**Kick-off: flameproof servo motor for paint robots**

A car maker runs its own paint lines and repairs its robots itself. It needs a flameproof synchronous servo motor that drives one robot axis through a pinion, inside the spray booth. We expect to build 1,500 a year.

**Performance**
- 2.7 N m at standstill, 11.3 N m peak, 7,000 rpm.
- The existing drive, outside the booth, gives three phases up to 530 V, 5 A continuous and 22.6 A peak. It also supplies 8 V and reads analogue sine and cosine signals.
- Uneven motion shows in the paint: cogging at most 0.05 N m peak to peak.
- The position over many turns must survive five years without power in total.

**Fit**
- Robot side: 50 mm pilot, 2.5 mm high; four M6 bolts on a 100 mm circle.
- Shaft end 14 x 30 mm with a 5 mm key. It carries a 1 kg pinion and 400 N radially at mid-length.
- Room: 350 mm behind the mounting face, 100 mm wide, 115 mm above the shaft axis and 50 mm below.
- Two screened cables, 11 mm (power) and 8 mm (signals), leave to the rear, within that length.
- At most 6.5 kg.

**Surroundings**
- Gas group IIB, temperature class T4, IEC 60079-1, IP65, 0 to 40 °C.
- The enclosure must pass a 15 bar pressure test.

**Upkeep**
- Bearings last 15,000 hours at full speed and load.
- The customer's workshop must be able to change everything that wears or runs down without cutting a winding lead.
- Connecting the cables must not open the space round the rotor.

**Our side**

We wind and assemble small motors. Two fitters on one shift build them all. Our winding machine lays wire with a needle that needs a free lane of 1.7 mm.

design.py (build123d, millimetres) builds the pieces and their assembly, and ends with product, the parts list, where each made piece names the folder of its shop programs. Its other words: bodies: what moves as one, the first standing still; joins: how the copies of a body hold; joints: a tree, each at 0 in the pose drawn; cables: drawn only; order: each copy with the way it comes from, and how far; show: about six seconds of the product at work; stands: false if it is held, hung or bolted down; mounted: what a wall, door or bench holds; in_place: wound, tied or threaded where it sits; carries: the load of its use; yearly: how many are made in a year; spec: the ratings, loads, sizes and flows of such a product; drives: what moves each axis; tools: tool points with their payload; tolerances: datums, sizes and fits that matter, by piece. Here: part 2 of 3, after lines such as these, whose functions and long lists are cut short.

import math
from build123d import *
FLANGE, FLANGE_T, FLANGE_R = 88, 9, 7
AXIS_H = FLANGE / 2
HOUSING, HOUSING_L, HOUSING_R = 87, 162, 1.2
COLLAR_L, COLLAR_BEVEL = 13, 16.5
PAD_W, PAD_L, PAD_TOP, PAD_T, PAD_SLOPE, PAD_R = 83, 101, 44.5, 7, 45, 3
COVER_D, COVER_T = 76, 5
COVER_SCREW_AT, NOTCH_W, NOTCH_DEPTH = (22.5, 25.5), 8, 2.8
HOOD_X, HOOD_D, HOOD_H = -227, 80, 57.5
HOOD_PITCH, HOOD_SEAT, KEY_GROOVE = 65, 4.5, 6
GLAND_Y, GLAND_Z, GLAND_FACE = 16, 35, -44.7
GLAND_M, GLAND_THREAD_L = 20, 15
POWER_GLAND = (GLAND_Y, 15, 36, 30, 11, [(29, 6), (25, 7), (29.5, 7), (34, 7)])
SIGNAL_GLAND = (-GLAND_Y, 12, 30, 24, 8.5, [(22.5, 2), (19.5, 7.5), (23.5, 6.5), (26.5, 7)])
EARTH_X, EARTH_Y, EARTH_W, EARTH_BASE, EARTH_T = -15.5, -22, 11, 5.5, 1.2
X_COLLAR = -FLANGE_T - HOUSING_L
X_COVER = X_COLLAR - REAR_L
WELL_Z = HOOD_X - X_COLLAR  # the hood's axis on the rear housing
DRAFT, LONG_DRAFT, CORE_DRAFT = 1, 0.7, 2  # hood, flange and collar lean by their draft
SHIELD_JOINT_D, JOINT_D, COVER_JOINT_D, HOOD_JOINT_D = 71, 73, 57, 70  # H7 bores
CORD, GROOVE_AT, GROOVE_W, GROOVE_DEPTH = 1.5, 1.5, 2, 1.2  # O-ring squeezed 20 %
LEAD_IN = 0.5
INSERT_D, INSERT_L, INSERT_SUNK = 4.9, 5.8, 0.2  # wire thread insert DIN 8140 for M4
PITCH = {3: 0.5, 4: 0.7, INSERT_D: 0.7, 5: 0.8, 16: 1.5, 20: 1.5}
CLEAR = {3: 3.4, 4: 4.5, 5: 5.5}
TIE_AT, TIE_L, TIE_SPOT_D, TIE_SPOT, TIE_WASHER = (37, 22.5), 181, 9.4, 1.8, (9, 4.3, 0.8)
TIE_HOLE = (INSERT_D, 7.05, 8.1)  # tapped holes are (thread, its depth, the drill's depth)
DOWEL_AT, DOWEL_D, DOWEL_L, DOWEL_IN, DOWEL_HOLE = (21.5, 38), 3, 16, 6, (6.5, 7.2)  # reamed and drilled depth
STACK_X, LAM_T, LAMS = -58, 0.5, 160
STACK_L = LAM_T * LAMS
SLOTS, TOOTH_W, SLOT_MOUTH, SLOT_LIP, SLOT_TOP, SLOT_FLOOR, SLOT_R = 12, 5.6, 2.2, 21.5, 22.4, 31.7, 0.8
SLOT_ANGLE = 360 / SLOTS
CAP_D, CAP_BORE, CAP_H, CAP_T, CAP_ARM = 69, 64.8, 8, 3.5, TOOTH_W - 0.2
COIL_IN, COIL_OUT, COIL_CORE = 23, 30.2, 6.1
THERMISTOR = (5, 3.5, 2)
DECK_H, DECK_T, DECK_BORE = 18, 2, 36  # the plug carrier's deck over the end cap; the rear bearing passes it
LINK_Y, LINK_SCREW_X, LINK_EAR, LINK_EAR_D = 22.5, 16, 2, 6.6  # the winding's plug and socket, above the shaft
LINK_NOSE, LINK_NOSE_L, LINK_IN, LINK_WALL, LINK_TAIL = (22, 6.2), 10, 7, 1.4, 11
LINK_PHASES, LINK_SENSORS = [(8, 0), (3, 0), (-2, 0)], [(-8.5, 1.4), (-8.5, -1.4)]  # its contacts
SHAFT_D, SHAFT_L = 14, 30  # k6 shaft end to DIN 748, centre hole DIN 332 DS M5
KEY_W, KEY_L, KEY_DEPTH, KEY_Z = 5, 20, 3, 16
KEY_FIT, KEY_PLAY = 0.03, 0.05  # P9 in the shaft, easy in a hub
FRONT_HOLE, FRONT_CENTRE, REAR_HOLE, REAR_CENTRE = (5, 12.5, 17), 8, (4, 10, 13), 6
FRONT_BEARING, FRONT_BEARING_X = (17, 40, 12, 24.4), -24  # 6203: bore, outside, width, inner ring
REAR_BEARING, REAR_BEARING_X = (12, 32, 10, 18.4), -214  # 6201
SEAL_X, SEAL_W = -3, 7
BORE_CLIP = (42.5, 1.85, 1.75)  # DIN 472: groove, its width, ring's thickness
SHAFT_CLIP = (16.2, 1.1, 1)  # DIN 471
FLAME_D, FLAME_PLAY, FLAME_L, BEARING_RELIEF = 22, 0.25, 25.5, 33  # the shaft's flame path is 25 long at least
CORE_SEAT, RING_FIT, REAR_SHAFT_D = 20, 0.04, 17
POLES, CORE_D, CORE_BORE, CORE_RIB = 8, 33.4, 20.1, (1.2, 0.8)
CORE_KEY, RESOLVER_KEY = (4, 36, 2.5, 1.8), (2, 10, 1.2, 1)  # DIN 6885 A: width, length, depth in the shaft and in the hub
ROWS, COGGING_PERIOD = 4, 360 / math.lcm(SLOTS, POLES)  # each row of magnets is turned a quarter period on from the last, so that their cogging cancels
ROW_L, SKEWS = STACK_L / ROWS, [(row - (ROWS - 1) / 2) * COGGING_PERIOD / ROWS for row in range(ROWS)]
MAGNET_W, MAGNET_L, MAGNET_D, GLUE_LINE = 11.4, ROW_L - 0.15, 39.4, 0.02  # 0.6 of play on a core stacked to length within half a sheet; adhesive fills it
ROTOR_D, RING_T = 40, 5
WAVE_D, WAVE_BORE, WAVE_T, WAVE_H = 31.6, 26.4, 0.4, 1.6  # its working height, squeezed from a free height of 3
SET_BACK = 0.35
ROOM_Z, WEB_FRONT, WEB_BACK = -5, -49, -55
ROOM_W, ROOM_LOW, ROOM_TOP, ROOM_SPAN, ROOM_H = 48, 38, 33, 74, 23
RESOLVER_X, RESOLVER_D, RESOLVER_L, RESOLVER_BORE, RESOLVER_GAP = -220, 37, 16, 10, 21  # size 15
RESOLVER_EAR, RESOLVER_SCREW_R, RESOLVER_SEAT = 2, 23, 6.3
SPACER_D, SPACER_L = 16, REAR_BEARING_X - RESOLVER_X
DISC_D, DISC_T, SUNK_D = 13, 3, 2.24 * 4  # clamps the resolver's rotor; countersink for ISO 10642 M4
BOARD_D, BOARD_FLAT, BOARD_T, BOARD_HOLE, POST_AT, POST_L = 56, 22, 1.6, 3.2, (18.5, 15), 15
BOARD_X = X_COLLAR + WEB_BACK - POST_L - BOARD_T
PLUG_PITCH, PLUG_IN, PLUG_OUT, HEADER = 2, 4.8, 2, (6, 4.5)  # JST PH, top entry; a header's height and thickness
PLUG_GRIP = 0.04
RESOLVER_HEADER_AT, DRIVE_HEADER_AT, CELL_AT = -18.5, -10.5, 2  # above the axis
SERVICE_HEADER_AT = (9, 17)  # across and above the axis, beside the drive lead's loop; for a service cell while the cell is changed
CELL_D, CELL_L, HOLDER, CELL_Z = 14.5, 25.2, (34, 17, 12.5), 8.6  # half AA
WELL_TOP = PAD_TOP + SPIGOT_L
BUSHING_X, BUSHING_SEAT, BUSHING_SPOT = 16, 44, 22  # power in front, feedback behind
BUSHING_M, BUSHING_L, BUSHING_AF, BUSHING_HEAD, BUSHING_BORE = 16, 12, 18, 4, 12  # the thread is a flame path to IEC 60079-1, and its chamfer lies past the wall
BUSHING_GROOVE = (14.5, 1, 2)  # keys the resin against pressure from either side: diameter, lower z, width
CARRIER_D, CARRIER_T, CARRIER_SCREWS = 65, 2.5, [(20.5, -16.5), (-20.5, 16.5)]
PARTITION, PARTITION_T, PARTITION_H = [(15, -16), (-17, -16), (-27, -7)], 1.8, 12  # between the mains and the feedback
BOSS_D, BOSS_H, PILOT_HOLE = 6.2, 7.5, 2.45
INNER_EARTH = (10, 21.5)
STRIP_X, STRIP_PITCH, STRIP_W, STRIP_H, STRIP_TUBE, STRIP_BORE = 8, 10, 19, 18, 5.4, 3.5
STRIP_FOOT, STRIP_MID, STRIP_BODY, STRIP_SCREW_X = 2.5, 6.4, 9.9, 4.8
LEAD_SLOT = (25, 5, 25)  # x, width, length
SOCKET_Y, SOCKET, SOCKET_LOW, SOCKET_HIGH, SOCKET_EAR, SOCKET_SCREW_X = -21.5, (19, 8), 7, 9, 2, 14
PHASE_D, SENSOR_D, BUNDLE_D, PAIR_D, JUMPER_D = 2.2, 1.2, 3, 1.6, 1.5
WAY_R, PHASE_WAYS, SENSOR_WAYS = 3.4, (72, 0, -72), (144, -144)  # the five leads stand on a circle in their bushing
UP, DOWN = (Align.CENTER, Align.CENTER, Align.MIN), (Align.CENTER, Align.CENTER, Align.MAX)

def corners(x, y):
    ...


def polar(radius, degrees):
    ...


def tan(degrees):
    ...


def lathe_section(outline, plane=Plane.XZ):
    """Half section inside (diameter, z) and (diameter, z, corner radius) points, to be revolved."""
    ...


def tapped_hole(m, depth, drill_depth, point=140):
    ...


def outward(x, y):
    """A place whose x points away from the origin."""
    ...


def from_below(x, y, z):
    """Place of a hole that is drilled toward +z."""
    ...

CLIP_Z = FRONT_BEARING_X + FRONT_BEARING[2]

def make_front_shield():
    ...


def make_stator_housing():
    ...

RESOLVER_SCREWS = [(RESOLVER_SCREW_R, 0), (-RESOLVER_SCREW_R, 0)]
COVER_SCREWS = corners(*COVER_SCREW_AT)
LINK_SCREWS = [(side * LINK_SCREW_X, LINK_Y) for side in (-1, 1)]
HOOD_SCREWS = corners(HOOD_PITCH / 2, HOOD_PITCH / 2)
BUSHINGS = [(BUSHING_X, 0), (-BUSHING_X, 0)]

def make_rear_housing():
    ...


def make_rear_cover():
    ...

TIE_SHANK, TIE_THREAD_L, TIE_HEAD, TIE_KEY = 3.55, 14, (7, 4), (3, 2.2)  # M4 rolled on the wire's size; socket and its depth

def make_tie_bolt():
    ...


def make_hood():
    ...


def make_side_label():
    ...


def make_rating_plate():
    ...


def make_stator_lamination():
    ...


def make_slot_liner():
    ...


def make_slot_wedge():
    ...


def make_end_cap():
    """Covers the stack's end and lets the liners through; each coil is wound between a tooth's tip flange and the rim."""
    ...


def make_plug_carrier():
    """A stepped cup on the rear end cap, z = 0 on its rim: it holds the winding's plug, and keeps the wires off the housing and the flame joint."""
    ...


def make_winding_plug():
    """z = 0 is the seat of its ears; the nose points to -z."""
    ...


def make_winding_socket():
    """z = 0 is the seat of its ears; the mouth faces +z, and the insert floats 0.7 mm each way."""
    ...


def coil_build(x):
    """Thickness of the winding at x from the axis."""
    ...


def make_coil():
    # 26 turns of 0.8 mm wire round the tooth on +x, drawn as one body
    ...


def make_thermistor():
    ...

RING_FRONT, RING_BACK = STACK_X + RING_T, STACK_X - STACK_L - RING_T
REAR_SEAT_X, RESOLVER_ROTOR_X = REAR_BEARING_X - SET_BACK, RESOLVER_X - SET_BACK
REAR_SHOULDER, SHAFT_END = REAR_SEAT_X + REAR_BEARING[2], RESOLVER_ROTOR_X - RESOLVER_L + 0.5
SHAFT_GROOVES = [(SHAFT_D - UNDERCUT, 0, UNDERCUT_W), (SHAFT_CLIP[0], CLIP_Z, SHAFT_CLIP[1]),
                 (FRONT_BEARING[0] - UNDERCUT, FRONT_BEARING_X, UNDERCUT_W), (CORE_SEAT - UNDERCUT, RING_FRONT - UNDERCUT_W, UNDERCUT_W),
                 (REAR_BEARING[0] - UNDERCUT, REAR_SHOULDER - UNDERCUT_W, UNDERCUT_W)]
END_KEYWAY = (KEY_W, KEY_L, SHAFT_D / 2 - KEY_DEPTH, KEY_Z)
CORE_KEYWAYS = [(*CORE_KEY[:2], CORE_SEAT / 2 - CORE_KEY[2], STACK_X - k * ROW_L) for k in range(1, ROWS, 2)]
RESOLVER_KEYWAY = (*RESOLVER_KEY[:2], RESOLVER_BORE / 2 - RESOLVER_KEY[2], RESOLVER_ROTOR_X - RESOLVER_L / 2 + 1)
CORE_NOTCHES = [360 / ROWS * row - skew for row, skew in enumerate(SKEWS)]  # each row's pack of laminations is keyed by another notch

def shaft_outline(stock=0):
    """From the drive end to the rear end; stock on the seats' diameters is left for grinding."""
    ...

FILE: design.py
def make_shaft():
    with BuildPart() as shaft:
        revolve(lathe_section([(0, SHAFT_L), *shaft_outline(), (0, SHAFT_END)]), Axis.Z)
        for d, z, width in SHAFT_GROOVES:
            revolve(lathe_section([(d, z), (FLAME_D + 2, z), (FLAME_D + 2, z + width), (d, z + width)]), Axis.Z, mode=Mode.SUBTRACT)
        for place, hole, centre in ((Location((0, 0, SHAFT_L)), FRONT_HOLE, FRONT_CENTRE), (from_below(0, 0, SHAFT_END), REAR_HOLE, REAR_CENTRE)):
            with Locations(place):
                add(tapped_hole(*hole), mode=Mode.SUBTRACT)
                Cone(0, centre / 2, centre / 2 / tan(30), align=DOWN, mode=Mode.SUBTRACT)  # 60 degree centre
        for width, length, floor, z in (END_KEYWAY, *CORE_KEYWAYS, RESOLVER_KEYWAY):
            with BuildSketch(Plane.YZ.offset(floor)):
                with Locations((0, z)):
                    SlotOverall(length, width - KEY_FIT, rotation=90)
            extrude(amount=SHAFT_D, mode=Mode.SUBTRACT)
    return shaft.part


def make_rotor_lamination():
    with BuildPart() as lamination:
        with BuildSketch():
            Circle(CORE_D / 2)
            with PolarLocations(CORE_D / 2, POLES, 180 / POLES):  # ribs that space the magnets
                RectangleRounded(2 * CORE_RIB[1], CORE_RIB[0], 0.3)
            Circle(CORE_BORE / 2, mode=Mode.SUBTRACT)
            with Locations(*[outward(*polar(CORE_SEAT / 2 + CORE_KEY[3], turn)) for turn in CORE_NOTCHES]):
                RectangleRounded(CORE_KEY[0], CORE_KEY[0] + KEY_PLAY, 0.3, align=(Align.MAX, Align.CENTER), mode=Mode.SUBTRACT)
        extrude(amount=LAM_T)
    return lamination.part


RING_OUTSIDE = [(MAGNET_D - 2 * LEAD_IN, RING_T), (MAGNET_D, RING_T - LEAD_IN), (MAGNET_D, LEAD_IN), (MAGNET_D - 2 * LEAD_IN, 0)]
RING_INSIDE = [(CORE_SEAT + 0.6, RING_T), (CORE_SEAT, RING_T - 0.3), (CORE_SEAT, 0.3), (CORE_SEAT + 0.6, 0)]


def make_balance_ring():
    with BuildPart() as ring:
        revolve(lathe_section(RING_OUTSIDE + RING_INSIDE[::-1]), Axis.Z)
    return ring.part


def make_magnet():
    with BuildPart() as magnet:
        with BuildSketch():
            Circle(MAGNET_D / 2)
            Circle(CORE_D / 2 + GLUE_LINE, mode=Mode.SUBTRACT)
            Rectangle(MAGNET_D, MAGNET_W, align=(Align.MIN, Align.CENTER), mode=Mode.INTERSECT)
        extrude(amount=MAGNET_L)
    return magnet.part


def make_ring(outside, bore, length):
    """A plain ring on z = 0."""
    with BuildPart() as ring:
        Cylinder(outside / 2, length, align=UP)
        Hole(bore / 2)
    return ring.part


def make_bandage():
    # opposed spirals of tape, drawn as a plain sleeve
    return make_ring(ROTOR_D, MAGNET_D, STACK_L)


SPACER_OUTSIDE = [(SPACER_D - 0.6, SPACER_L), (SPACER_D, SPACER_L - 0.3), (SPACER_D, 0.3), (SPACER_D - 0.6, 0)]
SPACER_INSIDE = [(REAR_BEARING[0] + 0.6, SPACER_L), (RESOLVER_BORE, SPACER_L - 1.3), (RESOLVER_BORE, 0)]


def make_resolver_spacer():
    with BuildPart() as spacer:
        revolve(lathe_section(SPACER_OUTSIDE + SPACER_INSIDE[::-1]), Axis.Z)
    return spacer.part


def make_clamp_disc():
    with BuildPart() as disc:
        Cylinder(DISC_D / 2, DISC_T, align=DOWN)
        chamfer(disc.edges().group_by(Axis.Z)[-1], 0.3)
        CounterSinkHole(CLEAR[4] / 2, SUNK_D / 2, counter_sink_angle=90)
    return disc.part


# ================================================================ feedback
def make_resolver_stator():
    """Front face on z = 0. Keys, rib and dowel bring it within two degrees of the electrical zero; its slotted ears trim the rest."""
    ears = X_COLLAR + WEB_BACK - RESOLVER_X
    with BuildPart() as stator:
        Cylinder(RESOLVER_D / 2, RESOLVER_L, align=DOWN)
        chamfer(stator.edges().filter_by(GeomType.CIRCLE), LEAD_IN)
        with BuildSketch(Plane.XY.offset(ears)):
            Circle(RESOLVER_SCREW_R + 4)
            Rectangle(COVER_JOINT_D, 14, mode=Mode.INTERSECT)
            for start in (-6, 174):
                SlotArc(Edge.make_circle(RESOLVER_SCREW_R, start_angle=start, end_angle=start + 12), CLEAR[3], mode=Mode.SUBTRACT)
        extrude(amount=-RESOLVER_EAR)
        Hole(RESOLVER_GAP / 2)
    return stator.part


def make_resolver_rotor():
    with BuildPart() as rotor:
        Cylinder(RESOLVER_GAP / 2 - 0.3, RESOLVER_L, align=DOWN)
        with Locations((0, 0, -RESOLVER_L / 2)):  # between the rotary transformer and the wound stack
            Torus(RESOLVER_GAP / 2, 1.2, mode=Mode.SUBTRACT)
        Hole(RESOLVER_BORE / 2)
        Box(RESOLVER_BORE / 2 + RESOLVER_KEY[3], RESOLVER_KEY[0] + KEY_PLAY, RESOLVER_L, align=(Align.MIN, Align.CENTER, Align.MAX), mode=Mode.SUBTRACT)
    return rotor.part


def make_feedback_board():
    with BuildPart() as board:
        with BuildSketch():
            Circle(BOARD_D / 2)
            Rectangle(2 * BOARD_D, 2 * BOARD_FLAT, mode=Mode.INTERSECT)
            with Locations(*corners(*POST_AT)):
                Circle(BOARD_HOLE / 2, mode=Mode.SUBTRACT)
        extrude(amount=BOARD_T)
    return board.part


def plug_section(ways, play=0):
    """A JST PH plug seen along its wires, with the rib that keys it."""
    with BuildSketch(Plane.XZ) as section:
        Rectangle(PLUG_PITCH * ways + 0.6 + play, 3.2 + play)
        with Locations((0, -1.1)):
            Rectangle(PLUG_PITCH + play, 1.6 + play)
    return section.sketch


def make_header(ways):
    """Its mouth lies at the origin and faces +y."""
    with BuildPart() as header:
        Box(PLUG_PITCH * ways + 1.9, *HEADER, align=(Align.CENTER, Align.MAX, Align.CENTER))
        extrude(plug_section(ways, -PLUG_GRIP), amount=PLUG_IN, dir=(0, -1, 0), mode=Mode.SUBTRACT)
    return header.part


def make_plug(ways):
    with BuildPart() as plug:
        extrude(plug_section(ways), amount=PLUG_IN, dir=(0, -1, 0))
        Box(PLUG_PITCH * ways + 1.8, PLUG_OUT, HEADER[1], align=(Align.CENTER, Align.MIN, Align.CENTER))
    return plug.part


def make_cell_holder():
    """Hangs under z = 0; its lips clip over the cell, and a contact bears on each pole."""
    with BuildPart() as holder:
        Box(*HOLDER, align=DOWN)
        with Locations(Location((0, 0, -CELL_Z), (0, 90, 0))):
            Cylinder(CELL_D / 2 + 0.02, CELL_L + 3, mode=Mode.SUBTRACT)
        with Locations((0, 0, -CELL_Z)):
            Box(CELL_L + 3, CELL_D - 0.9, CELL_D, align=DOWN, mode=Mode.SUBTRACT)
        with Locations(*[(side * (CELL_L / 2 + 1), 0, -1) for side in (-1, 1)]):
            Box(2, 5, HOLDER[2] - 2, align=DOWN)
    return holder.part


def make_cell():
    with BuildPart() as cell:
        with Locations((0, 0, -CELL_L / 2)):
            Cylinder(CELL_D / 2, CELL_L - 1.2, align=UP)
            fillet(cell.edges().filter_by(GeomType.CIRCLE), 0.6)
            Cylinder(2.8, CELL_L, align=UP)
    return cell.part


# ================================================================ terminal box
BUSHING_RELIEF = (BUSHING_M - 2.2, 2.3)
BUSHING_STEM = [(BUSHING_M - 2, -BUSHING_L), (BUSHING_M, 1 - BUSHING_L), (BUSHING_M, -BUSHING_RELIEF[1]), (BUSHING_RELIEF[0], -BUSHING_RELIEF[1]), (BUSHING_RELIEF[0], 0)]
BUSHING_CROWN = [(BUSHING_AF + 3, BUSHING_HEAD - 1), (BUSHING_AF - 0.5, BUSHING_HEAD)]
STRIP_SCREWS = [(STRIP_X, side * STRIP_PITCH / 2) for side in (-1, 1)]
SOCKET_SCREWS = [(side * SOCKET_SCREW_X, SOCKET_Y) for side in (-1, 1)]
POWER_WAYS = [(polar(WAY_R, turn), d) for turns, d in ((PHASE_WAYS, PHASE_D), (SENSOR_WAYS, SENSOR_D)) for turn in turns]


def make_lead_bushing():
    """M16 x 1.5 sleeve; its own leads are potted in it before it is fitted. z = 0 is its seat."""
    with BuildPart() as bushing:
        revolve(lathe_section([(BUSHING_BORE, -BUSHING_L), *BUSHING_STEM, (BUSHING_CROWN[0][0], 0), *BUSHING_CROWN, (BUSHING_BORE, BUSHING_HEAD)]), Axis.Z)
        with BuildSketch():
            RegularPolygon(BUSHING_AF / 2, 6, major_radius=False)
        extrude(amount=2 * BUSHING_L, both=True, mode=Mode.INTERSECT)
        with Locations((0, 0, BUSHING_GROOVE[1])):
            Cylinder(BUSHING_GROOVE[0] / 2, BUSHING_GROOVE[2], align=UP, mode=Mode.SUBTRACT)
    return bushing.part


def make_potting(ways):
    with BuildPart() as potting:
        with BuildSketch(Plane.XY.offset(-BUSHING_L)):
            Circle(BUSHING_BORE / 2 - GLUE_LINE)
        extrude(amount=BUSHING_L + BUSHING_HEAD)
        with Locations((0, 0, BUSHING_GROOVE[1] + GLUE_LINE)):
            Cylinder(BUSHING_GROOVE[0] / 2 - GLUE_LINE, BUSHING_GROOVE[2] - 2 * GLUE_LINE, align=UP)
        for at, d in ways:
            with Locations(at):
                Hole(d / 2 + 0.05)
    return potting.part


def make_terminal_carrier():
    """Lies on the well's rim, z = 0."""
    with BuildPart() as carrier:
        with BuildSketch():
            Circle(CARRIER_D / 2)
            with Locations((INNER_EARTH[0], INNER_EARTH[1] + CARRIER_D / 4)):  # the earth clamp stands on bare metal
                RectangleRounded(EARTH_W + 1.4, EARTH_W + 1.4 + CARRIER_D / 2, 1, mode=Mode.SUBTRACT)
            with Locations((LEAD_SLOT[0], 0)):
                SlotOverall(LEAD_SLOT[2], LEAD_SLOT[1], rotation=90, mode=Mode.SUBTRACT)
            with Locations((0, SOCKET_Y - CARRIER_D / 4)):  # open to the rim: the socket comes in ready wired
                RectangleRounded(SOCKET[0] + 0.6, SOCKET[1] + 0.6 + CARRIER_D / 2, 0.6, mode=Mode.SUBTRACT)
            with Locations(*CARRIER_SCREWS):
                Circle(CLEAR[3] / 2, mode=Mode.SUBTRACT)
        extrude(amount=CARRIER_T)
        for start, end in zip(PARTITION, PARTITION[1:]):
            with BuildSketch(Plane.XY.offset(CARRIER_T)):
                SlotArc(Edge.make_line(start, end), PARTITION_T)
            extrude(amount=PARTITION_H, taper=DRAFT)
        with BuildSketch():
            with Locations(*STRIP_SCREWS, *SOCKET_SCREWS):
                Circle(BOSS_D / 2)
        extrude(amount=-BOSS_H, taper=DRAFT)
        with BuildSketch(Plane.XY.offset(CARRIER_T)):
            with Locations(*STRIP_SCREWS, *SOCKET_SCREWS):
                Circle(PILOT_HOLE / 2)
        extrude(amount=-CARRIER_T - BOSS_H, taper=LONG_DRAFT, mode=Mode.SUBTRACT)
    return carrier.part


STRIP_POLES = [(0, k * STRIP_PITCH) for k in (-1, 0, 1)]
STRIP_CLAMPS = [(side * STRIP_SCREW_X, y) for _, y in STRIP_POLES for side in (-1, 1)]


def make_strip_housing():
    """Three poles, U V W; the wires enter along x."""
    with BuildPart() as housing:
        Box(5.6, 3 * STRIP_PITCH - 3, STRIP_FOOT + 2.5, align=UP)
        with Locations(*[(x, y, STRIP_FOOT) for x, y in STRIP_POLES]):
            Box(STRIP_W, STRIP_PITCH - 1, STRIP_BODY - STRIP_FOOT, align=UP)
        with Locations(*STRIP_CLAMPS):  # the screws' shafts, and the feet under them
            Cylinder(3.45, STRIP_H, align=UP)
        with GridLocations(1, STRIP_PITCH, 1, 2):
            Hole(1.6)
        with Locations(*[Location((0, y, STRIP_MID), (0, 90, 0)) for _, y in STRIP_POLES]):
            Cylinder(STRIP_TUBE / 2 + 0.03, STRIP_W + 1, mode=Mode.SUBTRACT)
        with Locations(*[(x, y, STRIP_MID) for x, y in STRIP_CLAMPS]):
            Cylinder(2.6, STRIP_H, align=UP, mode=Mode.SUBTRACT)
    return housing.part


def make_strip_clamps():
    """The three brass tubes with their screws."""
    with BuildPart() as clamps:
        with Locations(*[Location((0, y, STRIP_MID), (0, 90, 0)) for _, y in STRIP_POLES]):
            Cylinder(STRIP_TUBE / 2, STRIP_W - 4)
        with Locations(*[(x, y, STRIP_MID) for x, y in STRIP_CLAMPS]):
            Cylinder(1.5, STRIP_H - STRIP_MID - 3, align=UP)
        with Locations(*[(x, y, STRIP_H - 1.5) for x, y in STRIP_CLAMPS]):
            Cylinder(2.4, 2.1, align=DOWN)
            Box(5, 0.8, 1.8, mode=Mode.SUBTRACT)
        with Locations(*[Location((0, y, STRIP_MID), (0, 90, 0)) for _, y in STRIP_POLES]):
            Cylinder(STRIP_BORE / 2, STRIP_W, mode=Mode.SUBTRACT)
    return clamps.part


def make_signal_socket():
    """Twelve ways at 3 mm pitch, keyed; z = 0 is the underside of its ears."""
    with BuildPart() as body:
        with BuildSketch():
            SlotCenterToCenter(2 * SOCKET_SCREW_X, SOCKET[1] - 1)
            with GridLocations(2 * SOCKET_SCREW_X, 1, 2, 1):
                Circle(1.6, mode=Mode.SUBTRACT)
        extrude(amount=SOCKET_EAR)
        with BuildSketch(Plane.XY.offset(-SOCKET_LOW)):
            RectangleRounded(*SOCKET, 0.6)
        extrude(amount=SOCKET_LOW + SOCKET_HIGH)
        with BuildSketch(Plane.XY.offset(SOCKET_HIGH)):
            with GridLocations(3, 3, 6, 2):
                Rectangle(2.4, 2.4)
            with Locations((4.5, -SOCKET[1] / 2)):  # keyway
                Rectangle(1.2, 3)
        extrude(amount=-6, mode=Mode.SUBTRACT)
    return body.part


def make_earth_base():
    with BuildPart() as base:
        Box(EARTH_W - 2 * EARTH_T - 0.1, EARTH_W, EARTH_BASE, align=UP)
        chamfer(base.edges().filter_by(Axis.Y).group_by(Axis.Z)[-1], LEAD_IN)
        Hole(5.3 / 2)
    return base.part


def make_earth_saddle():
    with BuildPart() as saddle:
        with Locations((0, 0, EARTH_BASE + EARTH_T)):
            Box(EARTH_W, EARTH_W, EARTH_BASE, align=DOWN)
        fillet(saddle.edges().filter_by(Axis.Y).group_by(Axis.Z)[-1], EARTH_T)
        Box(EARTH_W - 2 * EARTH_T, 2 * EARTH_W, EARTH_BASE, align=UP, mode=Mode.SUBTRACT)
        Hole(5.3 / 2)
    return saddle.part


def make_gland_body(gland):
    """Entry thread and hexagon; z = 0 is its seat, the cable comes from +z."""
    _, passage, _, flats, length, _ = gland
    with BuildPart() as body:
        revolve(lathe_section([(passage, -GLAND_THREAD_L), (GLAND_M - 2, -GLAND_THREAD_L), (GLAND_M, 1 - GLAND_THREAD_L), (GLAND_M, 0), (flats - 0.4, 0),
                               (flats * 1.2, 1.4), (flats * 1.2, length - 1.4), (flats - 0.4, length), (passage, length)]), Axis.Z)
        with BuildSketch():
            RegularPolygon(flats / 2, 6, major_radius=False)
        extrude(amount=2 * length, both=True, mode=Mode.INTERSECT)
    return body.part


def make_gland_nut(gland):
    """Seal housing, pressure nut and the cap with its spanner flats."""
    _, passage, _, flats, z, steps = gland
    outline = [(passage + 2, z)]
    for d, length in steps:
        edge = 0.8 if d > steps[1][0] and length > 3 else 0.2
        outline += [(d - 2 * edge, z), (d, z + edge), (d, z + length - edge), (d - 2 * edge, z + length)]
        z += length
    with BuildPart() as nut:
        revolve(lathe_section([*outline, (passage + 2, z), (passage, z - 1), (passage, z - 3), (passage + 2, z - 3)]), Axis.Z)
        with BuildSketch():
            RegularPolygon(flats / 2, 6, major_radius=False)
        extrude(amount=z, mode=Mode.INTERSECT)
    return nut.part


def make_gland_seal(gland):
    _, passage, _, _, z, steps = gland
    with BuildPart() as seal:
        with Locations((0, 0, z)):
            add(make_ring(passage + 2, passage - 2.5, sum(length for _, length in steps) - 3))
    return seal.part


# ================================================================ standard parts
def make_screw(m, length, head_d, head_h, drive, dome=0.0):
    """drive: a hexagon socket's size across flats, "slot" or "cross"."""
    tip = 0.12 * m
    with BuildPart() as screw:
        revolve(lathe_section([(0, -length), (m - 2 * tip, -length), (m, tip - length), (m, 0), (head_d, 0), (head_d, head_h), (0, head_h)]), Axis.Z)
        fillet(screw.edges().group_by(Axis.Z)[-1], dome or 0.1 * m)
        with BuildSketch(Plane.XY.offset(head_h)):
            if drive == "slot":
                Rectangle(1.2, head_d + 1)
            elif drive == "cross":
                Rectangle(0.7, head_d / 2)
                Rectangle(head_d / 2, 0.7)
            else:
                RegularPolygon(drive / 2, 6, major_radius=False)
        extrude(amount=-head_h / 2, mode=Mode.SUBTRACT)
    return screw.part


def make_sunk_screw(length):
    with BuildPart() as screw:
        revolve(lathe_section([(0, -length), (3.2, -length), (4, 0.4 - length), (4, (4 - SUNK_D) / 2), (SUNK_D, 0), (0, 0)]), Axis.Z)
        with BuildSketch():
            RegularPolygon(2.5 / 2, 6, major_radius=False)
        extrude(amount=-1.8, mode=Mode.SUBTRACT)
    return screw.part


def make_tapping_screw(length):
    with BuildPart() as screw:
        add(make_screw(2.9, length, 5.5, 2.4, "cross", 1.2))
        revolve(lathe_section([(0.6, -length), (3, -length), (3, 2.4 - length)]), Axis.Z, mode=Mode.SUBTRACT)
    return screw.part


def make_bearing_inner(size):
    # the row of balls is drawn as a bead on the inner ring
    bore, _, width, ring = size
    with BuildPart() as inner:
        add(make_ring(ring, bore, width))
        chamfer(inner.edges().filter_by(GeomType.CIRCLE).group_by(SortBy.RADIUS)[0], 0.3)
        with Locations((0, 0, width / 2)):
            Torus(ring / 2, width / 10)
    return inner.part


def make_bearing_outer(size):
    _, outside, width, ring = size
    with BuildPart() as outer:
        add(make_ring(outside, ring + 0.4, width))
        chamfer(outer.edges().filter_by(GeomType.CIRCLE).group_by(SortBy.RADIUS)[-1], 0.3)
        with Locations((0, 0, width / 2)):
            Torus(ring / 2, width / 10 + 0.03, mode=Mode.SUBTRACT)  # raceway
    return outer.part


def make_shaft_seal():
    """Air side on z = 0, the lip and its garter spring toward +z."""
    r, h, w = FRONT_BEARING[0] / 2, (FRONT_BEARING[1] - FRONT_BEARING[0]) / 2, SEAL_W
    ring = [(0.96, 0), (1, 0.1), (1, 0.9), (0.96, 1), (0.86, 1), (0.84, 0.95), (0.84, 0.28)]
    lip = [(0.3, 0.28), (0.25, 0.42), (0.3, 0.56), (0.3, 0.76), (0.36, 0.8), (0.36, 0.88), (0.3, 0.95), (0.23, 0.95), (0, 0.72), (0.205, 0.28), (0.22, 0)]
    with BuildPart() as seal:
        with BuildSketch(Plane.XZ):
            with BuildLine():
                Polyline(*[(r + a * h, b * w) for a, b in ring], *[(r + a * w, b * w) for a, b in lip], close=True)
            make_face()
            with Locations((r + 0.34 * w, 0.66 * w)):
                Circle(0.07 * w)
        revolve(axis=Axis.Z)
    return seal.part


def make_wave_washer():
    def wave(d):
        rise = (WAVE_H - SET_BACK - WAVE_T) / 2
        return Edge.make_spline([(*polar(d / 2, a), rise + rise * math.cos(math.radians(3 * a))) for a in range(0, 360, 10)], periodic=True)

    with BuildPart() as washer:
        extrude(Face.make_surface_from_curves(wave(WAVE_BORE), wave(WAVE_D)), amount=WAVE_T, dir=(0, 0, 1))
    return washer.part


def make_bore_circlip():
    outer, lug, width, hole, gap = BORE_CLIP[0] / 2, 5.8, 3.9, 2.5, 7
    reach, across = outer - lug + hole, gap / 2 + hole
    turn = math.asin(across / reach)
    with BuildPart() as ring:
        with BuildSketch() as flat:
            Circle(outer + width)
            with Locations((0, -0.2 * width)):
                Circle(outer - 0.8 * width, mode=Mode.SUBTRACT)
            with Locations(Location((0, 0, 0), (0, 0, math.degrees(turn)))):
                with Locations((-gap / 4, -outer)):
                    Rectangle(2 * hole + gap / 2, 2 * lug)
            mirror(about=Plane.YZ)
            Circle(outer, mode=Mode.INTERSECT)
            Rectangle(gap, 2 * outer, align=(Align.CENTER, Align.MAX), mode=Mode.SUBTRACT)
            fillet(flat.vertices(), 0.2 * width)
            with Locations(*[(side * across, -reach * math.cos(turn)) for side in (-1, 1)]):
                Circle(hole / 2, mode=Mode.SUBTRACT)
        extrude(amount=BORE_CLIP[2])
    return ring.part


def make_shaft_circlip():
    inner, lug, width, hole, wide, gap = SHAFT_CLIP[0] / 2, 3.8, 2.3, 1.7, 3.4, 3.3
    across = gap / 2 + wide / 2
    with BuildPart() as ring:
        with BuildSketch() as flat:
            with Locations((0, 0.2 * width)):
                Circle(inner + 0.8 * width)
            with Locations((-across, -0.6 * inner), (across, -0.6 * inner)):
                Rectangle(wide, inner + lug, align=(Align.CENTER, Align.MAX))
            Circle(inner + lug, mode=Mode.INTERSECT)
            Circle(inner, mode=Mode.SUBTRACT)
            Rectangle(gap, inner + 2 * lug, align=(Align.CENTER, Align.MAX), mode=Mode.SUBTRACT)
            fillet(flat.vertices(), 0.15 * width)
            down = math.sqrt((inner + lug - hole) ** 2 - across**2)
            with Locations((-across, -down), (across, -down)):
                Circle(hole / 2, mode=Mode.SUBTRACT)
        extrude(amount=SHAFT_CLIP[2])
    return ring.part


def make_key(width, length):
    with BuildPart() as key:
        with BuildSketch():
            SlotOverall(length, width)
        extrude(amount=width)
        chamfer(key.edges().group_by(Axis.Z)[0] + key.edges().group_by(Axis.Z)[-1], 0.3 if width > 4 else 0.2)
    return key.part


def make_thread_insert():
    # a coil of diamond wire, drawn as a plain sleeve
    return make_ring(INSERT_D, 4, INSERT_L)


def make_o_ring(joint):
    # drawn round, in what squeezes it
    with BuildPart() as ring:
        Torus((joint - GROOVE_DEPTH) / 2, CORD / 2)
    return ring.part


def make_dowel():
    with BuildPart() as dowel:
        Cylinder(DOWEL_D / 2, DOWEL_L, align=UP)
        chamfer(dowel.edges().filter_by(GeomType.CIRCLE), 0.3)
    return dowel.part


POST_STUD, LOCK_WASHER_T = 6, 1.6


def make_standoff():
    flats, undercut = 5.5, 1.5 * PITCH[3]
    with BuildPart() as standoff:
        Cylinder(0.59 * flats, POST_L, align=UP)
        chamfer(standoff.edges().filter_by(GeomType.CIRCLE), 0.08 * flats)
        with BuildSketch():
            RegularPolygon(flats / 2, 6, major_radius=False, rotation=30)
        extrude(amount=POST_L, mode=Mode.INTERSECT)
        with Locations((0, 0, POST_L)):
            Cylinder(3 / 2, POST_STUD, align=DOWN, mode=Mode.SUBTRACT)
        Cylinder(3 / 2 - 0.65 * PITCH[3], undercut, align=DOWN)
        with Locations((0, 0, -undercut)):
            Cylinder(3 / 2, POST_STUD - undercut, align=DOWN)
        chamfer(standoff.edges().group_by(Axis.Z)[0], 0.6 * PITCH[3])
    return standoff.part


def make_lock_washer():
    with BuildPart() as washer:
        add(make_ring(8.8, 5.1, LOCK_WASHER_T))
        with Locations(Location((4.4, 0, LOCK_WASHER_T / 2), (30, 0, 0))):
            Box(4.4, 0.3, 4 * LOCK_WASHER_T, mode=Mode.SUBTRACT)
    return washer.part


# ================================================================ places
def on_axis(x, turn=0, at=(0, 0)):
    """A piece round the shaft, or beside it at (across, up), with its z toward the drive end."""
    return Location(Plane(origin=(x, at[0], AXIS_H + at[1]), x_dir=(0, 1, 0), z_dir=(1, 0, 0))) * Rot(0, 0, turn)


def facing_back(x, at=(0, 0)):
    return on_axis(x, at=at) * Rot(180, 0, 0)


def in_box(height, at=(0, 0)):
    """A piece of the terminal box, at that height over the shaft."""
    return Location((HOOD_X + at[0], at[1], AXIS_H + height))


def at_gland(gland):
    return in_box(PAD_TOP + GLAND_Z, (GLAND_FACE, gland[0])) * Rot(0, -90, 0)


def in_keyway(keyway):
    return Location((keyway[3], keyway[2], AXIS_H), (-90, 0, 0))


STACK_BACK, STACK_MID = STACK_X - STACK_L, STACK_X - STACK_L / 2
COIL_TURNS = [1.5 * SLOT_ANGLE + k * SLOT_ANGLE for k in range(SLOTS)]
SENSED, SENSOR_R = (3, 4, 5), COIL_IN + 0.2 + THERMISTOR[0] / 2  # one coil of each phase carries a thermistor
PACK = LAMS // ROWS
MAGNETS = [(STACK_X - (row + 0.5) * ROW_L - MAGNET_L / 2, 360 / POLES * k + skew) for row, skew in enumerate(SKEWS) for k in range(POLES)]
X_DECK, X_LUGS, X_TIE = STACK_BACK - CAP_H - DECK_H, X_COLLAR + ROOM_Z, X_COLLAR - COLLAR_L + TIE_SPOT
X_WEB, X_RESOLVER_BACK, X_DISC = X_COLLAR + WEB_BACK, RESOLVER_X - RESOLVER_L, RESOLVER_ROTOR_X - RESOLVER_L - DISC_T
ON_CARRIER = WELL_TOP + CARRIER_T
O_RING_AT = GROOVE_AT + GROOVE_W / 2
OUTER_CLAMP = Location((EARTH_X, EARTH_Y, AXIS_H + HOUSING / 2))
INNER_CLAMP = in_box(WELL_TOP, INNER_EARTH) * Rot(0, 0, 90)  # its mouth faces the power gland


def coil_end(radius):
    """x of the rear end turns."""
    return STACK_BACK - CAP_T - coil_build(radius)


if __name__ == "__main__":
    stator_lamination, rotor_lamination, magnet = make_stator_lamination(), make_rotor_lamination(), make_magnet()
    coil, liner, end_cap, balance_ring = make_coil(), make_slot_liner(), make_end_cap(), make_balance_ring()
    wedge, thermistor, core_key = make_slot_wedge(), make_thermistor(), make_key(*CORE_KEY[:2])
    bushing, standoff, dowel, insert, tie_washer = make_lead_bushing(), make_standoff(), make_dowel(), make_thread_insert(), make_ring(*TIE_WASHER)
    earth_base, earth_saddle, lock_washer = make_earth_base(), make_earth_saddle(), make_lock_washer()

    tie_bolt, hood_screw, cover_screw = make_tie_bolt(), make_screw(5, 12, 8.5, 5, 4), make_screw(4, 10, 7, NOTCH_DEPTH, 2.5)
    earth_screw, m3_screw, board_screw = make_screw(5, 16, 8.5, 3.3, "slot"), make_screw(3, 8, 5.5, 3, 2.5), make_screw(3, 6, 5.6, 2.4, "cross", 1.2)
    strip_screw, socket_screw, m3_washer = make_tapping_screw(16), make_tapping_screw(9.5), make_ring(7, 3.2, 0.5)
    on_saddle, on_washer = Pos(0, 0, EARTH_BASE + EARTH_T), Pos(0, 0, EARTH_BASE + EARTH_T + LOCK_WASHER_T)
    drive_mouth, resolver_mouth = [Location((BOARD_X - HEADER[0], 0, AXIS_H + at), (0, 0, 90)) for at in (DRIVE_HEADER_AT, RESOLVER_HEADER_AT)]
    assembly = Compound(children=[
        on_axis(-FLANGE_T) * make_stator_housing(),  # Stator housing-1
        on_axis(0) * make_front_shield(),  # Front shield-1
        on_axis(X_COLLAR) * make_rear_housing(),  # Rear housing-1
        on_axis(X_COVER) * make_rear_cover(),  # Rear cover-1
        in_box(PAD_TOP) * make_hood(),  # Hood-1
        *[on_axis(STACK_X - (k + 1) * LAM_T) * stator_lamination for k in range(LAMS)],  # Stator lamination
        *[place * end_cap for place in (on_axis(STACK_X), facing_back(STACK_BACK))],  # End cap
        *[on_axis(STACK_MID, k * SLOT_ANGLE) * liner for k in range(SLOTS)],  # Slot liner
        *[on_axis(STACK_MID, turn) * coil for turn in COIL_TURNS],  # Coil
        *[on_axis(STACK_MID, k * SLOT_ANGLE) * wedge for k in range(SLOTS)],  # Slot wedge
        *[on_axis(coil_end(SENSOR_R), COIL_TURNS[k]) * Location((SENSOR_R, 0, 0), (0, SLOT_ANGLE / 2, 0)) * thermistor for k in SENSED],  # Thermistor
        facing_back(STACK_BACK - CAP_H) * make_plug_carrier(),  # Plug carrier-1
        on_axis(X_DECK, at=(0, LINK_Y)) * make_winding_plug(),  # Winding plug-1
        *[facing_back(X_DECK - LINK_EAR, at) * socket_screw for at in LINK_SCREWS],  # Plug screw
        on_axis(X_LUGS, at=(0, LINK_Y)) * make_winding_socket(),  # Winding socket-1
        *[on_axis(X_LUGS + LINK_EAR, at=at) * m3_screw for at in LINK_SCREWS],  # Lug screw
        on_axis(0) * make_shaft(),  # Shaft-1
        *[on_axis(STACK_X - (k + 1) * LAM_T, -CORE_NOTCHES[k // PACK]) * rotor_lamination for k in range(LAMS)],  # Rotor lamination
        *[in_keyway(keyway) * core_key for keyway in CORE_KEYWAYS],  # Core key
        *[on_axis(x) * balance_ring for x in (STACK_X, RING_BACK)],  # Balance ring
        *[on_axis(x, turn) * magnet for x, turn in MAGNETS],  # Magnet
        on_axis(STACK_BACK) * make_bandage(),  # Bandage-1
        in_keyway(END_KEYWAY) * make_key(KEY_W, KEY_L),  # Key-1
        in_keyway(RESOLVER_KEYWAY) * make_key(*RESOLVER_KEY[:2]),  # Resolver key-1
        on_axis(FRONT_BEARING_X) * make_bearing_inner(FRONT_BEARING),  # Front bearing inner-1
        on_axis(FRONT_BEARING_X) * make_bearing_outer(FRONT_BEARING),  # Front bearing outer-1
        on_axis(REAR_SEAT_X) * make_bearing_inner(REAR_BEARING),  # Rear bearing inner-1
        on_axis(REAR_SEAT_X) * make_bearing_outer(REAR_BEARING),  # Rear bearing outer-1
        on_axis(CLIP_Z) * make_bore_circlip(),  # Bore circlip-1
        on_axis(CLIP_Z) * make_shaft_circlip(),  # Shaft circlip-1
        on_axis(REAR_BEARING_X - WAVE_H) * make_wave_washer(),  # Wave washer-1
        facing_back(SEAL_X) * make_shaft_seal(),  # Shaft seal-1
        on_axis(-FLANGE_T - O_RING_AT) * make_o_ring(SHIELD_JOINT_D),  # Shield O-ring-1
        on_axis(X_COLLAR + O_RING_AT) * make_o_ring(JOINT_D),  # Housing O-ring-1
        on_axis(X_COVER + O_RING_AT) * make_o_ring(COVER_JOINT_D),  # Cover O-ring-1
        in_box(PAD_TOP + O_RING_AT) * make_o_ring(HOOD_JOINT_D),  # Hood O-ring-1
        *[on_axis(x, at=DOWEL_AT) * dowel for x in (DOWEL_IN - DOWEL_L - FLANGE_T, X_COLLAR - DOWEL_IN)],  # Dowel
        *[on_axis(INSERT_SUNK - FLANGE_T, at=at) * insert for at in corners(*TIE_AT)],  # Thread insert
        *[facing_back(X_TIE, at) * tie_washer for at in corners(*TIE_AT)],  # Tie washer
        *[facing_back(X_TIE - TIE_WASHER[2], at) * tie_bolt for at in corners(*TIE_AT)],  # Tie bolt
        *[facing_back(X_COVER - COVER_T + NOTCH_DEPTH, at) * cover_screw for at in COVER_SCREWS],  # Cover screw
        *[in_box(PAD_TOP + HOOD_SEAT, at) * hood_screw for at in HOOD_SCREWS],  # Hood screw
        on_axis(RESOLVER_ROTOR_X) * make_resolver_spacer(),  # Resolver spacer-1
        on_axis(RESOLVER_ROTOR_X) * make_resolver_rotor(),  # Resolver rotor-1
        on_axis(RESOLVER_X) * make_resolver_stator(),  # Resolver stator-1
        facing_back(X_DISC) * make_clamp_disc(),  # Clamp disc-1
        facing_back(X_DISC) * make_sunk_screw(12),  # Rotor screw-1
        *[facing_back(X_WEB - RESOLVER_EAR, at) * m3_washer for at in RESOLVER_SCREWS],  # Resolver washer
        *[facing_back(X_WEB - RESOLVER_EAR - 0.5, at) * m3_screw for at in RESOLVER_SCREWS],  # Resolver screw
        *[facing_back(X_WEB, at) * standoff for at in corners(*POST_AT)],  # Standoff
        on_axis(BOARD_X) * make_feedback_board(),  # Feedback board-1
        *[facing_back(BOARD_X, at) * board_screw for at in corners(*POST_AT)],  # Board screw
        drive_mouth * make_header(10),  # Drive header-1
        drive_mouth * make_plug(10),  # Drive plug-1
        resolver_mouth * make_header(6),  # Resolver header-1
        resolver_mouth * make_plug(6),  # Resolver plug-1
        Location((BOARD_X - HEADER[0], SERVICE_HEADER_AT[0], AXIS_H + SERVICE_HEADER_AT[1]), (0, 0, 90)) * make_header(2),  # Service header-1
        on_axis(BOARD_X, at=(0, CELL_AT)) * make_cell_holder(),  # Cell holder-1
        on_axis(BOARD_X - CELL_Z, at=(0, CELL_AT)) * Rot(0, 90, 0) * make_cell(),  # Cell-1
        *[in_box(BUSHING_SEAT, at) * bushing for at in BUSHINGS],  # Lead bushing
        in_box(BUSHING_SEAT, BUSHINGS[0]) * make_potting(POWER_WAYS),  # Power potting-1
        in_box(BUSHING_SEAT, BUSHINGS[1]) * make_potting([((0, 0), BUNDLE_D)]),  # Signal potting-1
        in_box(WELL_TOP) * make_terminal_carrier(),  # Terminal carrier-1
        *[in_box(ON_CARRIER, at) * m3_screw for at in CARRIER_SCREWS],  # Carrier screw
        in_box(ON_CARRIER, (STRIP_X, 0)) * make_strip_housing(),  # Terminal strip housing-1
        in_box(ON_CARRIER, (STRIP_X, 0)) * make_strip_clamps(),  # Terminal strip clamps-1
        *[in_box(ON_CARRIER + STRIP_BODY, at) * strip_screw for at in STRIP_SCREWS],  # Strip screw
        in_box(ON_CARRIER, (0, SOCKET_Y)) * make_signal_socket(),  # Signal socket-1
        *[in_box(ON_CARRIER + SOCKET_EAR, at) * socket_screw for at in SOCKET_SCREWS],  # Socket screw
        OUTER_CLAMP * earth_base,  # Outer earth base-1
        OUTER_CLAMP * earth_saddle,  # Outer earth saddle-1
        OUTER_CLAMP * on_saddle * lock_washer,  # Outer earth washer-1
        OUTER_CLAMP * on_washer * earth_screw,  # Outer earth screw-1
        INNER_CLAMP * earth_base,  # Inner earth base-1
        INNER_CLAMP * earth_saddle,  # Inner earth saddle-1
        INNER_CLAMP * on_saddle * lock_washer,  # Inner earth washer-1
        INNER_CLAMP * on_washer * earth_screw,  # Inner earth screw-1
        at_gland(POWER_GLAND) * make_gland_body(POWER_GLAND),  # Power gland body-1
        at_gland(POWER_GLAND) * make_gland_nut(POWER_GLAND),  # Power gland nut-1
        at_gland(POWER_GLAND) * make_gland_seal(POWER_GLAND),  # Power gland seal-1
        at_gland(SIGNAL_GLAND) * make_gland_body(SIGNAL_GLAND),  # Signal gland body-1
        at_gland(SIGNAL_GLAND) * make_gland_nut(SIGNAL_GLAND),  # Signal gland nut-1
        at_gland(SIGNAL_GLAND) * make_gland_seal(SIGNAL_GLAND),  # Signal gland seal-1
        Location((-FLANGE_T - HOUSING_L / 2, -HOUSING / 2, AXIS_H), (90, 0, 0)) * make_side_label(),  # Side label-1
        Location((-FLANGE_T - HOUSING_L / 2, HOUSING / 2, AXIS_H), (-90, 0, 0)) * make_rating_plate(),  # Rating plate-1
    ])


# ================================================================ wiring
def round_axis(x, radius, turn, way=None):
    """A cable point beside the shaft; way: along x, or round the shaft if left out."""
    y, z = polar(radius, turn)
    return ["frame", [x, y, AXIS_H + z], [way, 0, 0] if way else [0, *polar(1, turn + 90)]]


def box_point(x, y, height, way):
    return ["frame", [HOOD_X + x, y, AXIS_H + height], way]


def cable(d, colour, *points):
    return {"d": d, "finish": f"{colour} plastic", "through": list(points)}


RISE, BACK, AHEAD = [0, 0, 1], [-1, 0, 0], [1, 0, 0]
RIGHT, LEFT, FALL = [0, 1, 0], [0, -1, 0], [0, 0, -1]
PHASE_R, PHASE_COLOURS, COIL_TAP = (27, 25.3, 23.6), ("brown", "black", "grey"), 7
BUSHING_LOW, BUSHING_TOP, SOCKET_BOTTOM = BUSHING_SEAT - BUSHING_L, BUSHING_SEAT + BUSHING_HEAD, ON_CARRIER - SOCKET_LOW
BEND = 3.3  # cables bend at this many diameters


def star_link(first, second):
    """Joins the ends of two phases, in an arch over the jumpers."""
    (r0, a0), (r1, a1) = first, second
    level, arch = coil_end(COIL_OUT) - 1.5, 6.5
    return cable(JUMPER_D, "white", round_axis(coil_end(r0), r0, a0, -1), round_axis(level, r0, a0, -1), round_axis(level - arch, (r0 + r1) / 2, (a0 + a1) / 2),
                 round_axis(level, r1, a1, 1), round_axis(coil_end(r1), r1, a1, 1))


def jumper(first, second):
    """From the end of one coil to the start of another, over the end turns."""
    (r0, a0), (r1, a1) = first, second
    level = coil_end(COIL_OUT) - 5
    bend0, bend1 = [math.degrees(min(coil_end(r) - level, 6) / r) for r in (r0, r1)]
    return cable(JUMPER_D, "white", round_axis(coil_end(r0), r0, a0, -1), round_axis(level, r0, a0 + bend0),
                 round_axis(level, (r0 + r1) / 2, (a0 + a1) / 2), round_axis(level, r1, a1 - bend1), round_axis(coil_end(r1), r1, a1, 1))


def s_bend(start, end, way):
    """Two equal arcs between two points where the cable runs the same way."""
    first, last = Vector(start[1]), Vector(end[1])
    chord = (last - first).normalized()
    return [start, ["frame", list((first + last) / 2), list(chord * 2 * chord.dot(Vector(way)) - Vector(way))], end]


def at_contact(x, contact):
    return ["frame", [x, contact[0], AXIS_H + LINK_Y + contact[1]], BACK]


def winding_lead(k):
    """From the start of a phase to the winding's plug."""
    radius, turn = tap(k, False)
    return cable(PHASE_D, PHASE_COLOURS[k], *s_bend(round_axis(coil_end(radius), radius, turn, -1), at_contact(X_DECK + DECK_T, LINK_PHASES[k]), BACK))


def sensor_link(first, second):
    """Joins two thermistors in series, round the outside of the end turns."""
    radius = SENSOR_R + THERMISTOR[0] / 2 + SENSOR_D / 4
    return cable(SENSOR_D, "blue", *[round_axis(coil_end(radius) - THERMISTOR[2], radius, COIL_TURNS[k]) for k in (first, second)])


def sensor_end(k, contact, level):
    """From an end of the thermistor chain, inside the jumpers, to the winding's plug."""
    radius, turn, bend = SENSOR_R - THERMISTOR[0] / 2 - SENSOR_D / 3, COIL_TURNS[k], BEND * SENSOR_D
    start, end = round_axis(coil_end(radius) - THERMISTOR[2], radius, turn, -1), at_contact(X_DECK + DECK_T, contact)
    if level is None:
        return cable(SENSOR_D, "blue", *s_bend(start, end, BACK))
    last_r, last = math.hypot(contact[0], LINK_Y + contact[1]), math.degrees(math.atan2(LINK_Y + contact[1], contact[0]))
    swing = math.degrees(1.5 * bend / last_r)
    along = [["frame", round_axis(level, last_r, a)[1], [0, *polar(1, a - 90)]] for a in (turn - swing, (turn + last) / 2, last + swing)]
    return cable(SENSOR_D, "blue", start, *along, at_contact(level - 1.5 * bend, contact), end)


def to_bushing(contact, way, d):
    """From the winding's socket, over the bearing's hub and up through the power bushing."""
    x, y, bend = BUSHING_X + way[0], way[1], (BEND + 0.2) * d
    return [*s_bend(at_contact(X_LUGS - LINK_TAIL, contact), box_point(x + bend, y, BUSHING_LOW - bend, BACK), BACK),
            box_point(x, y, BUSHING_LOW, RISE), box_point(x, y, BUSHING_TOP, RISE)]


def phase_lead(k):
    pole, entry, bend = STRIP_POLES[2 - k][1], ON_CARRIER + STRIP_MID, LEAD_SLOT[0] - STRIP_X - STRIP_W / 2
    *below, top = to_bushing(LINK_PHASES[k], *POWER_WAYS[k])
    return cable(PHASE_D, PHASE_COLOURS[k], *below, *s_bend(top, box_point(LEAD_SLOT[0], pole, entry - bend, RISE), RISE),
                 box_point(LEAD_SLOT[0] - bend, pole, entry, BACK), box_point(STRIP_X + STRIP_SCREW_X, pole, entry, BACK))


def sensor_lead(k):
    """On to the signal socket, by a service loop in the well."""
    (x, y), d = POWER_WAYS[len(PHASE_WAYS) + k]
    bend, pin, row = (BEND + 0.2) * d, 4.5 + 3 * k, SOCKET_Y - 1.5 + 3 * k
    level, far, lane = BUSHING_TOP + bend, -3, row + 2 * bend + 0.6
    return cable(d, "blue", *to_bushing(LINK_SENSORS[k], (x, y), d), box_point(BUSHING_X + x - bend, y, level, BACK), box_point(far, y, level, BACK),
                 box_point(far - (y - lane) / 2, (y + lane) / 2, level, LEFT), box_point(far, lane, level, AHEAD), box_point(pin - bend, lane, level, AHEAD),
                 box_point(pin, lane - bend, level, LEFT), box_point(pin, row, SOCKET_BOTTOM, RISE))


def resolver_pair(y):
    """Under the board's edge and back into its plug; the loop lets the plug be drawn out to the housing's mouth."""
    x_out, x_plug, bend = X_RESOLVER_BACK + 3, BOARD_X - HEADER[0] - PLUG_OUT, 4.5 * PAIR_D
    plug = AXIS_H + RESOLVER_HEADER_AT
    low, x_turn = plug - 2 * bend, x_plug - 4
    return cable(PAIR_D, "red", ["frame", [x_out, y, AXIS_H - math.sqrt((RESOLVER_D / 2) ** 2 - y * y)], FALL], ["frame", [x_out, y, low + bend], FALL],
                 ["frame", [x_out - bend, y, low], BACK], ["frame", [x_turn, y, low], BACK], ["frame", [x_turn - bend, y, low + bend], RISE],
                 ["frame", [x_turn, y, plug], AHEAD], ["frame", [x_plug, y, plug], AHEAD])


def drive_lead():
    """Ten single cores from the board's plug to the signal socket; a loop in the cover and one in the well let both ends be wired outside."""
    bend, plug = BEND * BUNDLE_D, BOARD_X - HEADER[0] - PLUG_OUT - HOOD_X
    x, level = -BUSHING_X - bend, BUSHING_LOW - bend
    loop, turn, lane, low = (level - DRIVE_HEADER_AT) / 2, x - 7, 2 * bend - BUSHING_X - 1, SOCKET_BOTTOM - bend
    return cable(BUNDLE_D, "grey", box_point(plug, 0, DRIVE_HEADER_AT, BACK), box_point(turn, 0, DRIVE_HEADER_AT, BACK), box_point(turn - loop, 0, level - loop, RISE),
                 box_point(turn, 0, level, AHEAD), box_point(x, 0, level, AHEAD), box_point(-BUSHING_X, 0, BUSHING_LOW, RISE), box_point(-BUSHING_X, 0, BUSHING_TOP, RISE),
                 box_point(-BUSHING_X, bend, BUSHING_TOP + bend, RIGHT), box_point((lane - BUSHING_X) / 2, 2 * bend + 1, BUSHING_TOP + 0.65 * bend, [1, 0, -0.35]),
                 box_point(lane, bend, low + 1.5, [0, -1, -0.2]), box_point(lane, SOCKET_Y + bend, low, LEFT), box_point(lane, SOCKET_Y, SOCKET_BOTTOM, RISE))


def tap(k, end):
    return PHASE_R[k % 3], COIL_TURNS[k] + (COIL_TAP if end else -COIL_TAP)


# ================================================================ product
def copies(name, count):
    return [f"{name}-{k + 1}" for k in range(count)]


def made(folder, material, finish, **more):
    return {"folder": folder, "material": material, "finish": finish, **more}


def bought(name, material, finish, grams, **more):
    return {"bought": name, "material": material, "finish": finish, "grams": grams, **more}


def thread(male, m, start, end, at=(0, 0)):
    return {"male": male, "d": m, "pitch": PITCH[m], "from": [*at, start], "to": [*at, end]}


def put(names, way, travel):
    return {"put": [names] if isinstance(names, str) else names, "from": way, "travel": travel}


def round_fit(d, z, size, **more):
    """The tolerance of a diameter round the shaft's axis."""
    return {"at": [0, 0, z], "d": d, "size": size, **more}


def face_place(d, z, place=0.05):
    """The tolerance of a face's place along the shaft."""
    return {"at": [0, d / 2, z], "place": place}


def gland_pieces(name, gland, grams):
    unit = f"flameproof cable gland Ex d IIB, M{GLAND_M} x 1.5 with entry seal, screened cable to {gland[1] - 2.5} mm, brass, IP66"
    return {f"{name} gland body": bought(unit, "brass", "black paint", 0.45 * grams, threads=[thread(True, GLAND_M, 0, -GLAND_THREAD_L)]),
            f"{name} gland nut": bought(unit, "brass", "brass", 0.5 * grams),
            f"{name} gland seal": bought(unit, "rubber", "black rubber", 0.05 * grams)}


def earth_pieces(name, finish):
    unit = "earth terminal, saddle clamp M5 for 4 mm2, plated brass"
    return {f"{name} earth base": bought(unit, "brass", finish, 3.3),
            f"{name} earth saddle": bought(unit, "brass", finish, 2),
            f"{name} earth washer": bought("spring lock washer M5, DIN 7980, square section, 5.1 x 8.8 x 1.6", "zinc steel", finish, 0.42),
            f"{name} earth screw": bought("slotted cheese head screw ISO 1207 M5 x 16", "zinc steel", finish, 3.5, threads=[thread(True, 5, 0, -16)])}


def earth_steps(name):
    return [put([f"{name} earth base-1", f"{name} earth saddle-1"], RISE, 15), put(f"{name} earth washer-1", RISE, 15), put(f"{name} earth screw-1", RISE, 25)]


STATOR_LAMS, ROTOR_LAMS = copies("Stator lamination", LAMS), copies("Rotor lamination", LAMS)
MAGNET_NAMES, COILS, LINERS, WEDGES = copies("Magnet", len(MAGNETS)), copies("Coil", SLOTS), copies("Slot liner", SLOTS), copies("Slot wedge", SLOTS)
THERMISTORS, CORE_KEYS = copies("Thermistor", len(SENSED)), copies("Core key", len(CORE_KEYWAYS))
RESOLVER = "frameless resolver size 15, 2 poles, 4 V 4 kHz, ratio 0.5"
STRIP = "terminal strip on standoff feet, 3 poles, 10 mm pitch, 4 mm2, 600 V, 30 A"
LINK = "blind-mate connector, keyed, floating, 3 poles 600 V 25 A and 2 signal poles, crimp contacts, 155 C"
POTTING = bought("epoxy casting resin, mineral filled, class F", "epoxy", "#5a3a1e plastic", 2)

product = {
    "name": "Flameproof servo motor, 88 mm flange, 2.7 N m",
    "yearly": 1500,
    "pieces": {
        "Stator housing": made("stator_housing", "aluminium 6063-T6", "black paint"),
        "Front shield": made("front_shield", "aluminium A356", "aluminium",
                             threads=[thread(False, INSERT_D, -FLANGE_T, TIE_HOLE[1] - FLANGE_T, at) for at in corners(*TIE_AT)]),
        "Rear housing": made("rear_housing", "aluminium A356", "black paint",
                             threads=[{**thread(False, BUSHING_M, 0, 0), "from": [0, BUSHING_SEAT, WELL_Z + x], "to": [0, ROOM_TOP, WELL_Z + x]} for x, _ in BUSHINGS]),
        "Rear cover": made("rear_cover", "aluminium 6061-T6", "black paint"),
        "Hood": made("hood", "aluminium A356", "black paint"),
        "Stator lamination": made("stator_lamination", "electrical steel M400-50A", "steel"),
        "Rotor lamination": made("rotor_lamination", "electrical steel M400-50A", "steel"),
        "End cap": made("end_cap", "PPS-GF40", "#c9b48c plastic"),
        "Slot liner": made("slot_liner", "PET", "white plastic"),
        "Slot wedge": made("slot_wedge", "PPS-GF40", "#c9b48c plastic"),
        "Plug carrier": made("plug_carrier", "PPS-GF40", "#c9b48c plastic"),
        "Shaft": made("shaft", "steel C45", "bright steel"),
        "Balance ring": made("balance_ring", "brass C360", "brass"),
        "Resolver spacer": made("resolver_spacer", "stainless steel 303", "stainless steel"),
        "Clamp disc": made("clamp_disc", "stainless steel 303", "stainless steel"),
        "Feedback board": made("feedback_board", "FR4", "green plastic"),
        "Lead bushing": made("lead_bushing", "brass C360", "brass", threads=[thread(True, BUSHING_M, -BUSHING_RELIEF[1], -BUSHING_L)]),
        "Terminal carrier": made("terminal_carrier", "PBT-GF30 V0", "grey plastic"),
        "Tie bolt": made("tie_bolt", "bolt steel 23MnB4", "blackened steel", threads=[thread(True, 4, TIE_THREAD_L - TIE_L, -TIE_L)]),
        "Side label": made("side_label", "PET", "#e6dfcc plastic"),
        "Rating plate": made("rating_plate", "stainless steel 304", "stainless steel"),
        "Coil": bought("enamelled copper wire 0.8 mm, class 200, 26 turns", "copper", "copper", 23),
        "Thermistor": bought("one bead of a triple PTC thermistor DIN 44082, 130 C", "epoxy", "blue plastic", 0.1),
        "Winding plug": bought(f"{LINK}, plug", "pps", "black plastic", 4),
        "Winding socket": bought(f"{LINK}, socket", "pps", "black plastic", 5),
        "Plug screw": {"bought": "TAPPING 2.9x9.5"},
        "Lug screw": {"bought": "ISO4762 M3x8"},
        "Magnet": bought("NdFeB arc magnet N38UH, 11.4 x 3 x 19.85, length +0/-0.1", "neodymium", "nickel", 5.1),
        "Bandage": bought("glass fibre banding tape, resin impregnated, 0.3 mm", "glass fibre", "#c8b46e plastic", 5.5),
        "Key": bought("parallel key DIN6885 A 5 x 5 x 20, steel C45", "steel C45", "bright steel", 3.71),
        "Core key": bought("parallel key DIN6885 A 4 x 4 x 36, steel C45", "steel C45", "bright steel", 4.4),
        "Resolver key": bought("parallel key DIN6885 A 2 x 2 x 10, steel C45", "steel C45", "bright steel", 0.3),
        "Front bearing inner": {"bought": "BEARING 6203", "grams": 20},
        "Front bearing outer": {"bought": "BEARING 6203", "grams": 45},
        "Rear bearing inner": {"bought": "BEARING 6201", "grams": 11},
        "Rear bearing outer": {"bought": "BEARING 6201", "grams": 26},
        "Bore circlip": bought("bore circlip DIN 472 40 x 1.75, groove 42.5 x 1.85", "spring steel", "blackened spring steel", 4.97, flexible=True),
        "Shaft circlip": bought("shaft circlip DIN 471 17 x 1, groove 16.2 x 1.1", "spring steel", "blackened spring steel", 0.83, flexible=True),
        "Wave washer": bought("wave spring washer for bearing 6201, 31.6 x 26.4 x 0.4, 50 N", "spring steel", "bright steel", 0.74, flexible=True),
        "Shaft seal": bought("rotary shaft seal 17 x 40 x 7, type A, fkm", "rubber FKM", "black rubber", 12),
        "Shield O-ring": {"bought": "ORING 68x1.5"},
        "Housing O-ring": {"bought": "ORING 70x1.5"},
        "Cover O-ring": {"bought": "ORING 54x1.5"},
        "Hood O-ring": {"bought": "ORING 67x1.5"},
        "Dowel": {"bought": "ISO2338 3x16"},
        "Thread insert": bought("wire thread insert DIN 8140 A M4 x 6, tangless, stainless", "stainless steel", "stainless steel", 0.2,
                                threads=[thread(True, INSERT_D, INSERT_L, 0), thread(False, 4, 0, INSERT_L)]),
        "Tie washer": {"bought": "ISO7089 M4", "finish": "blackened steel"},
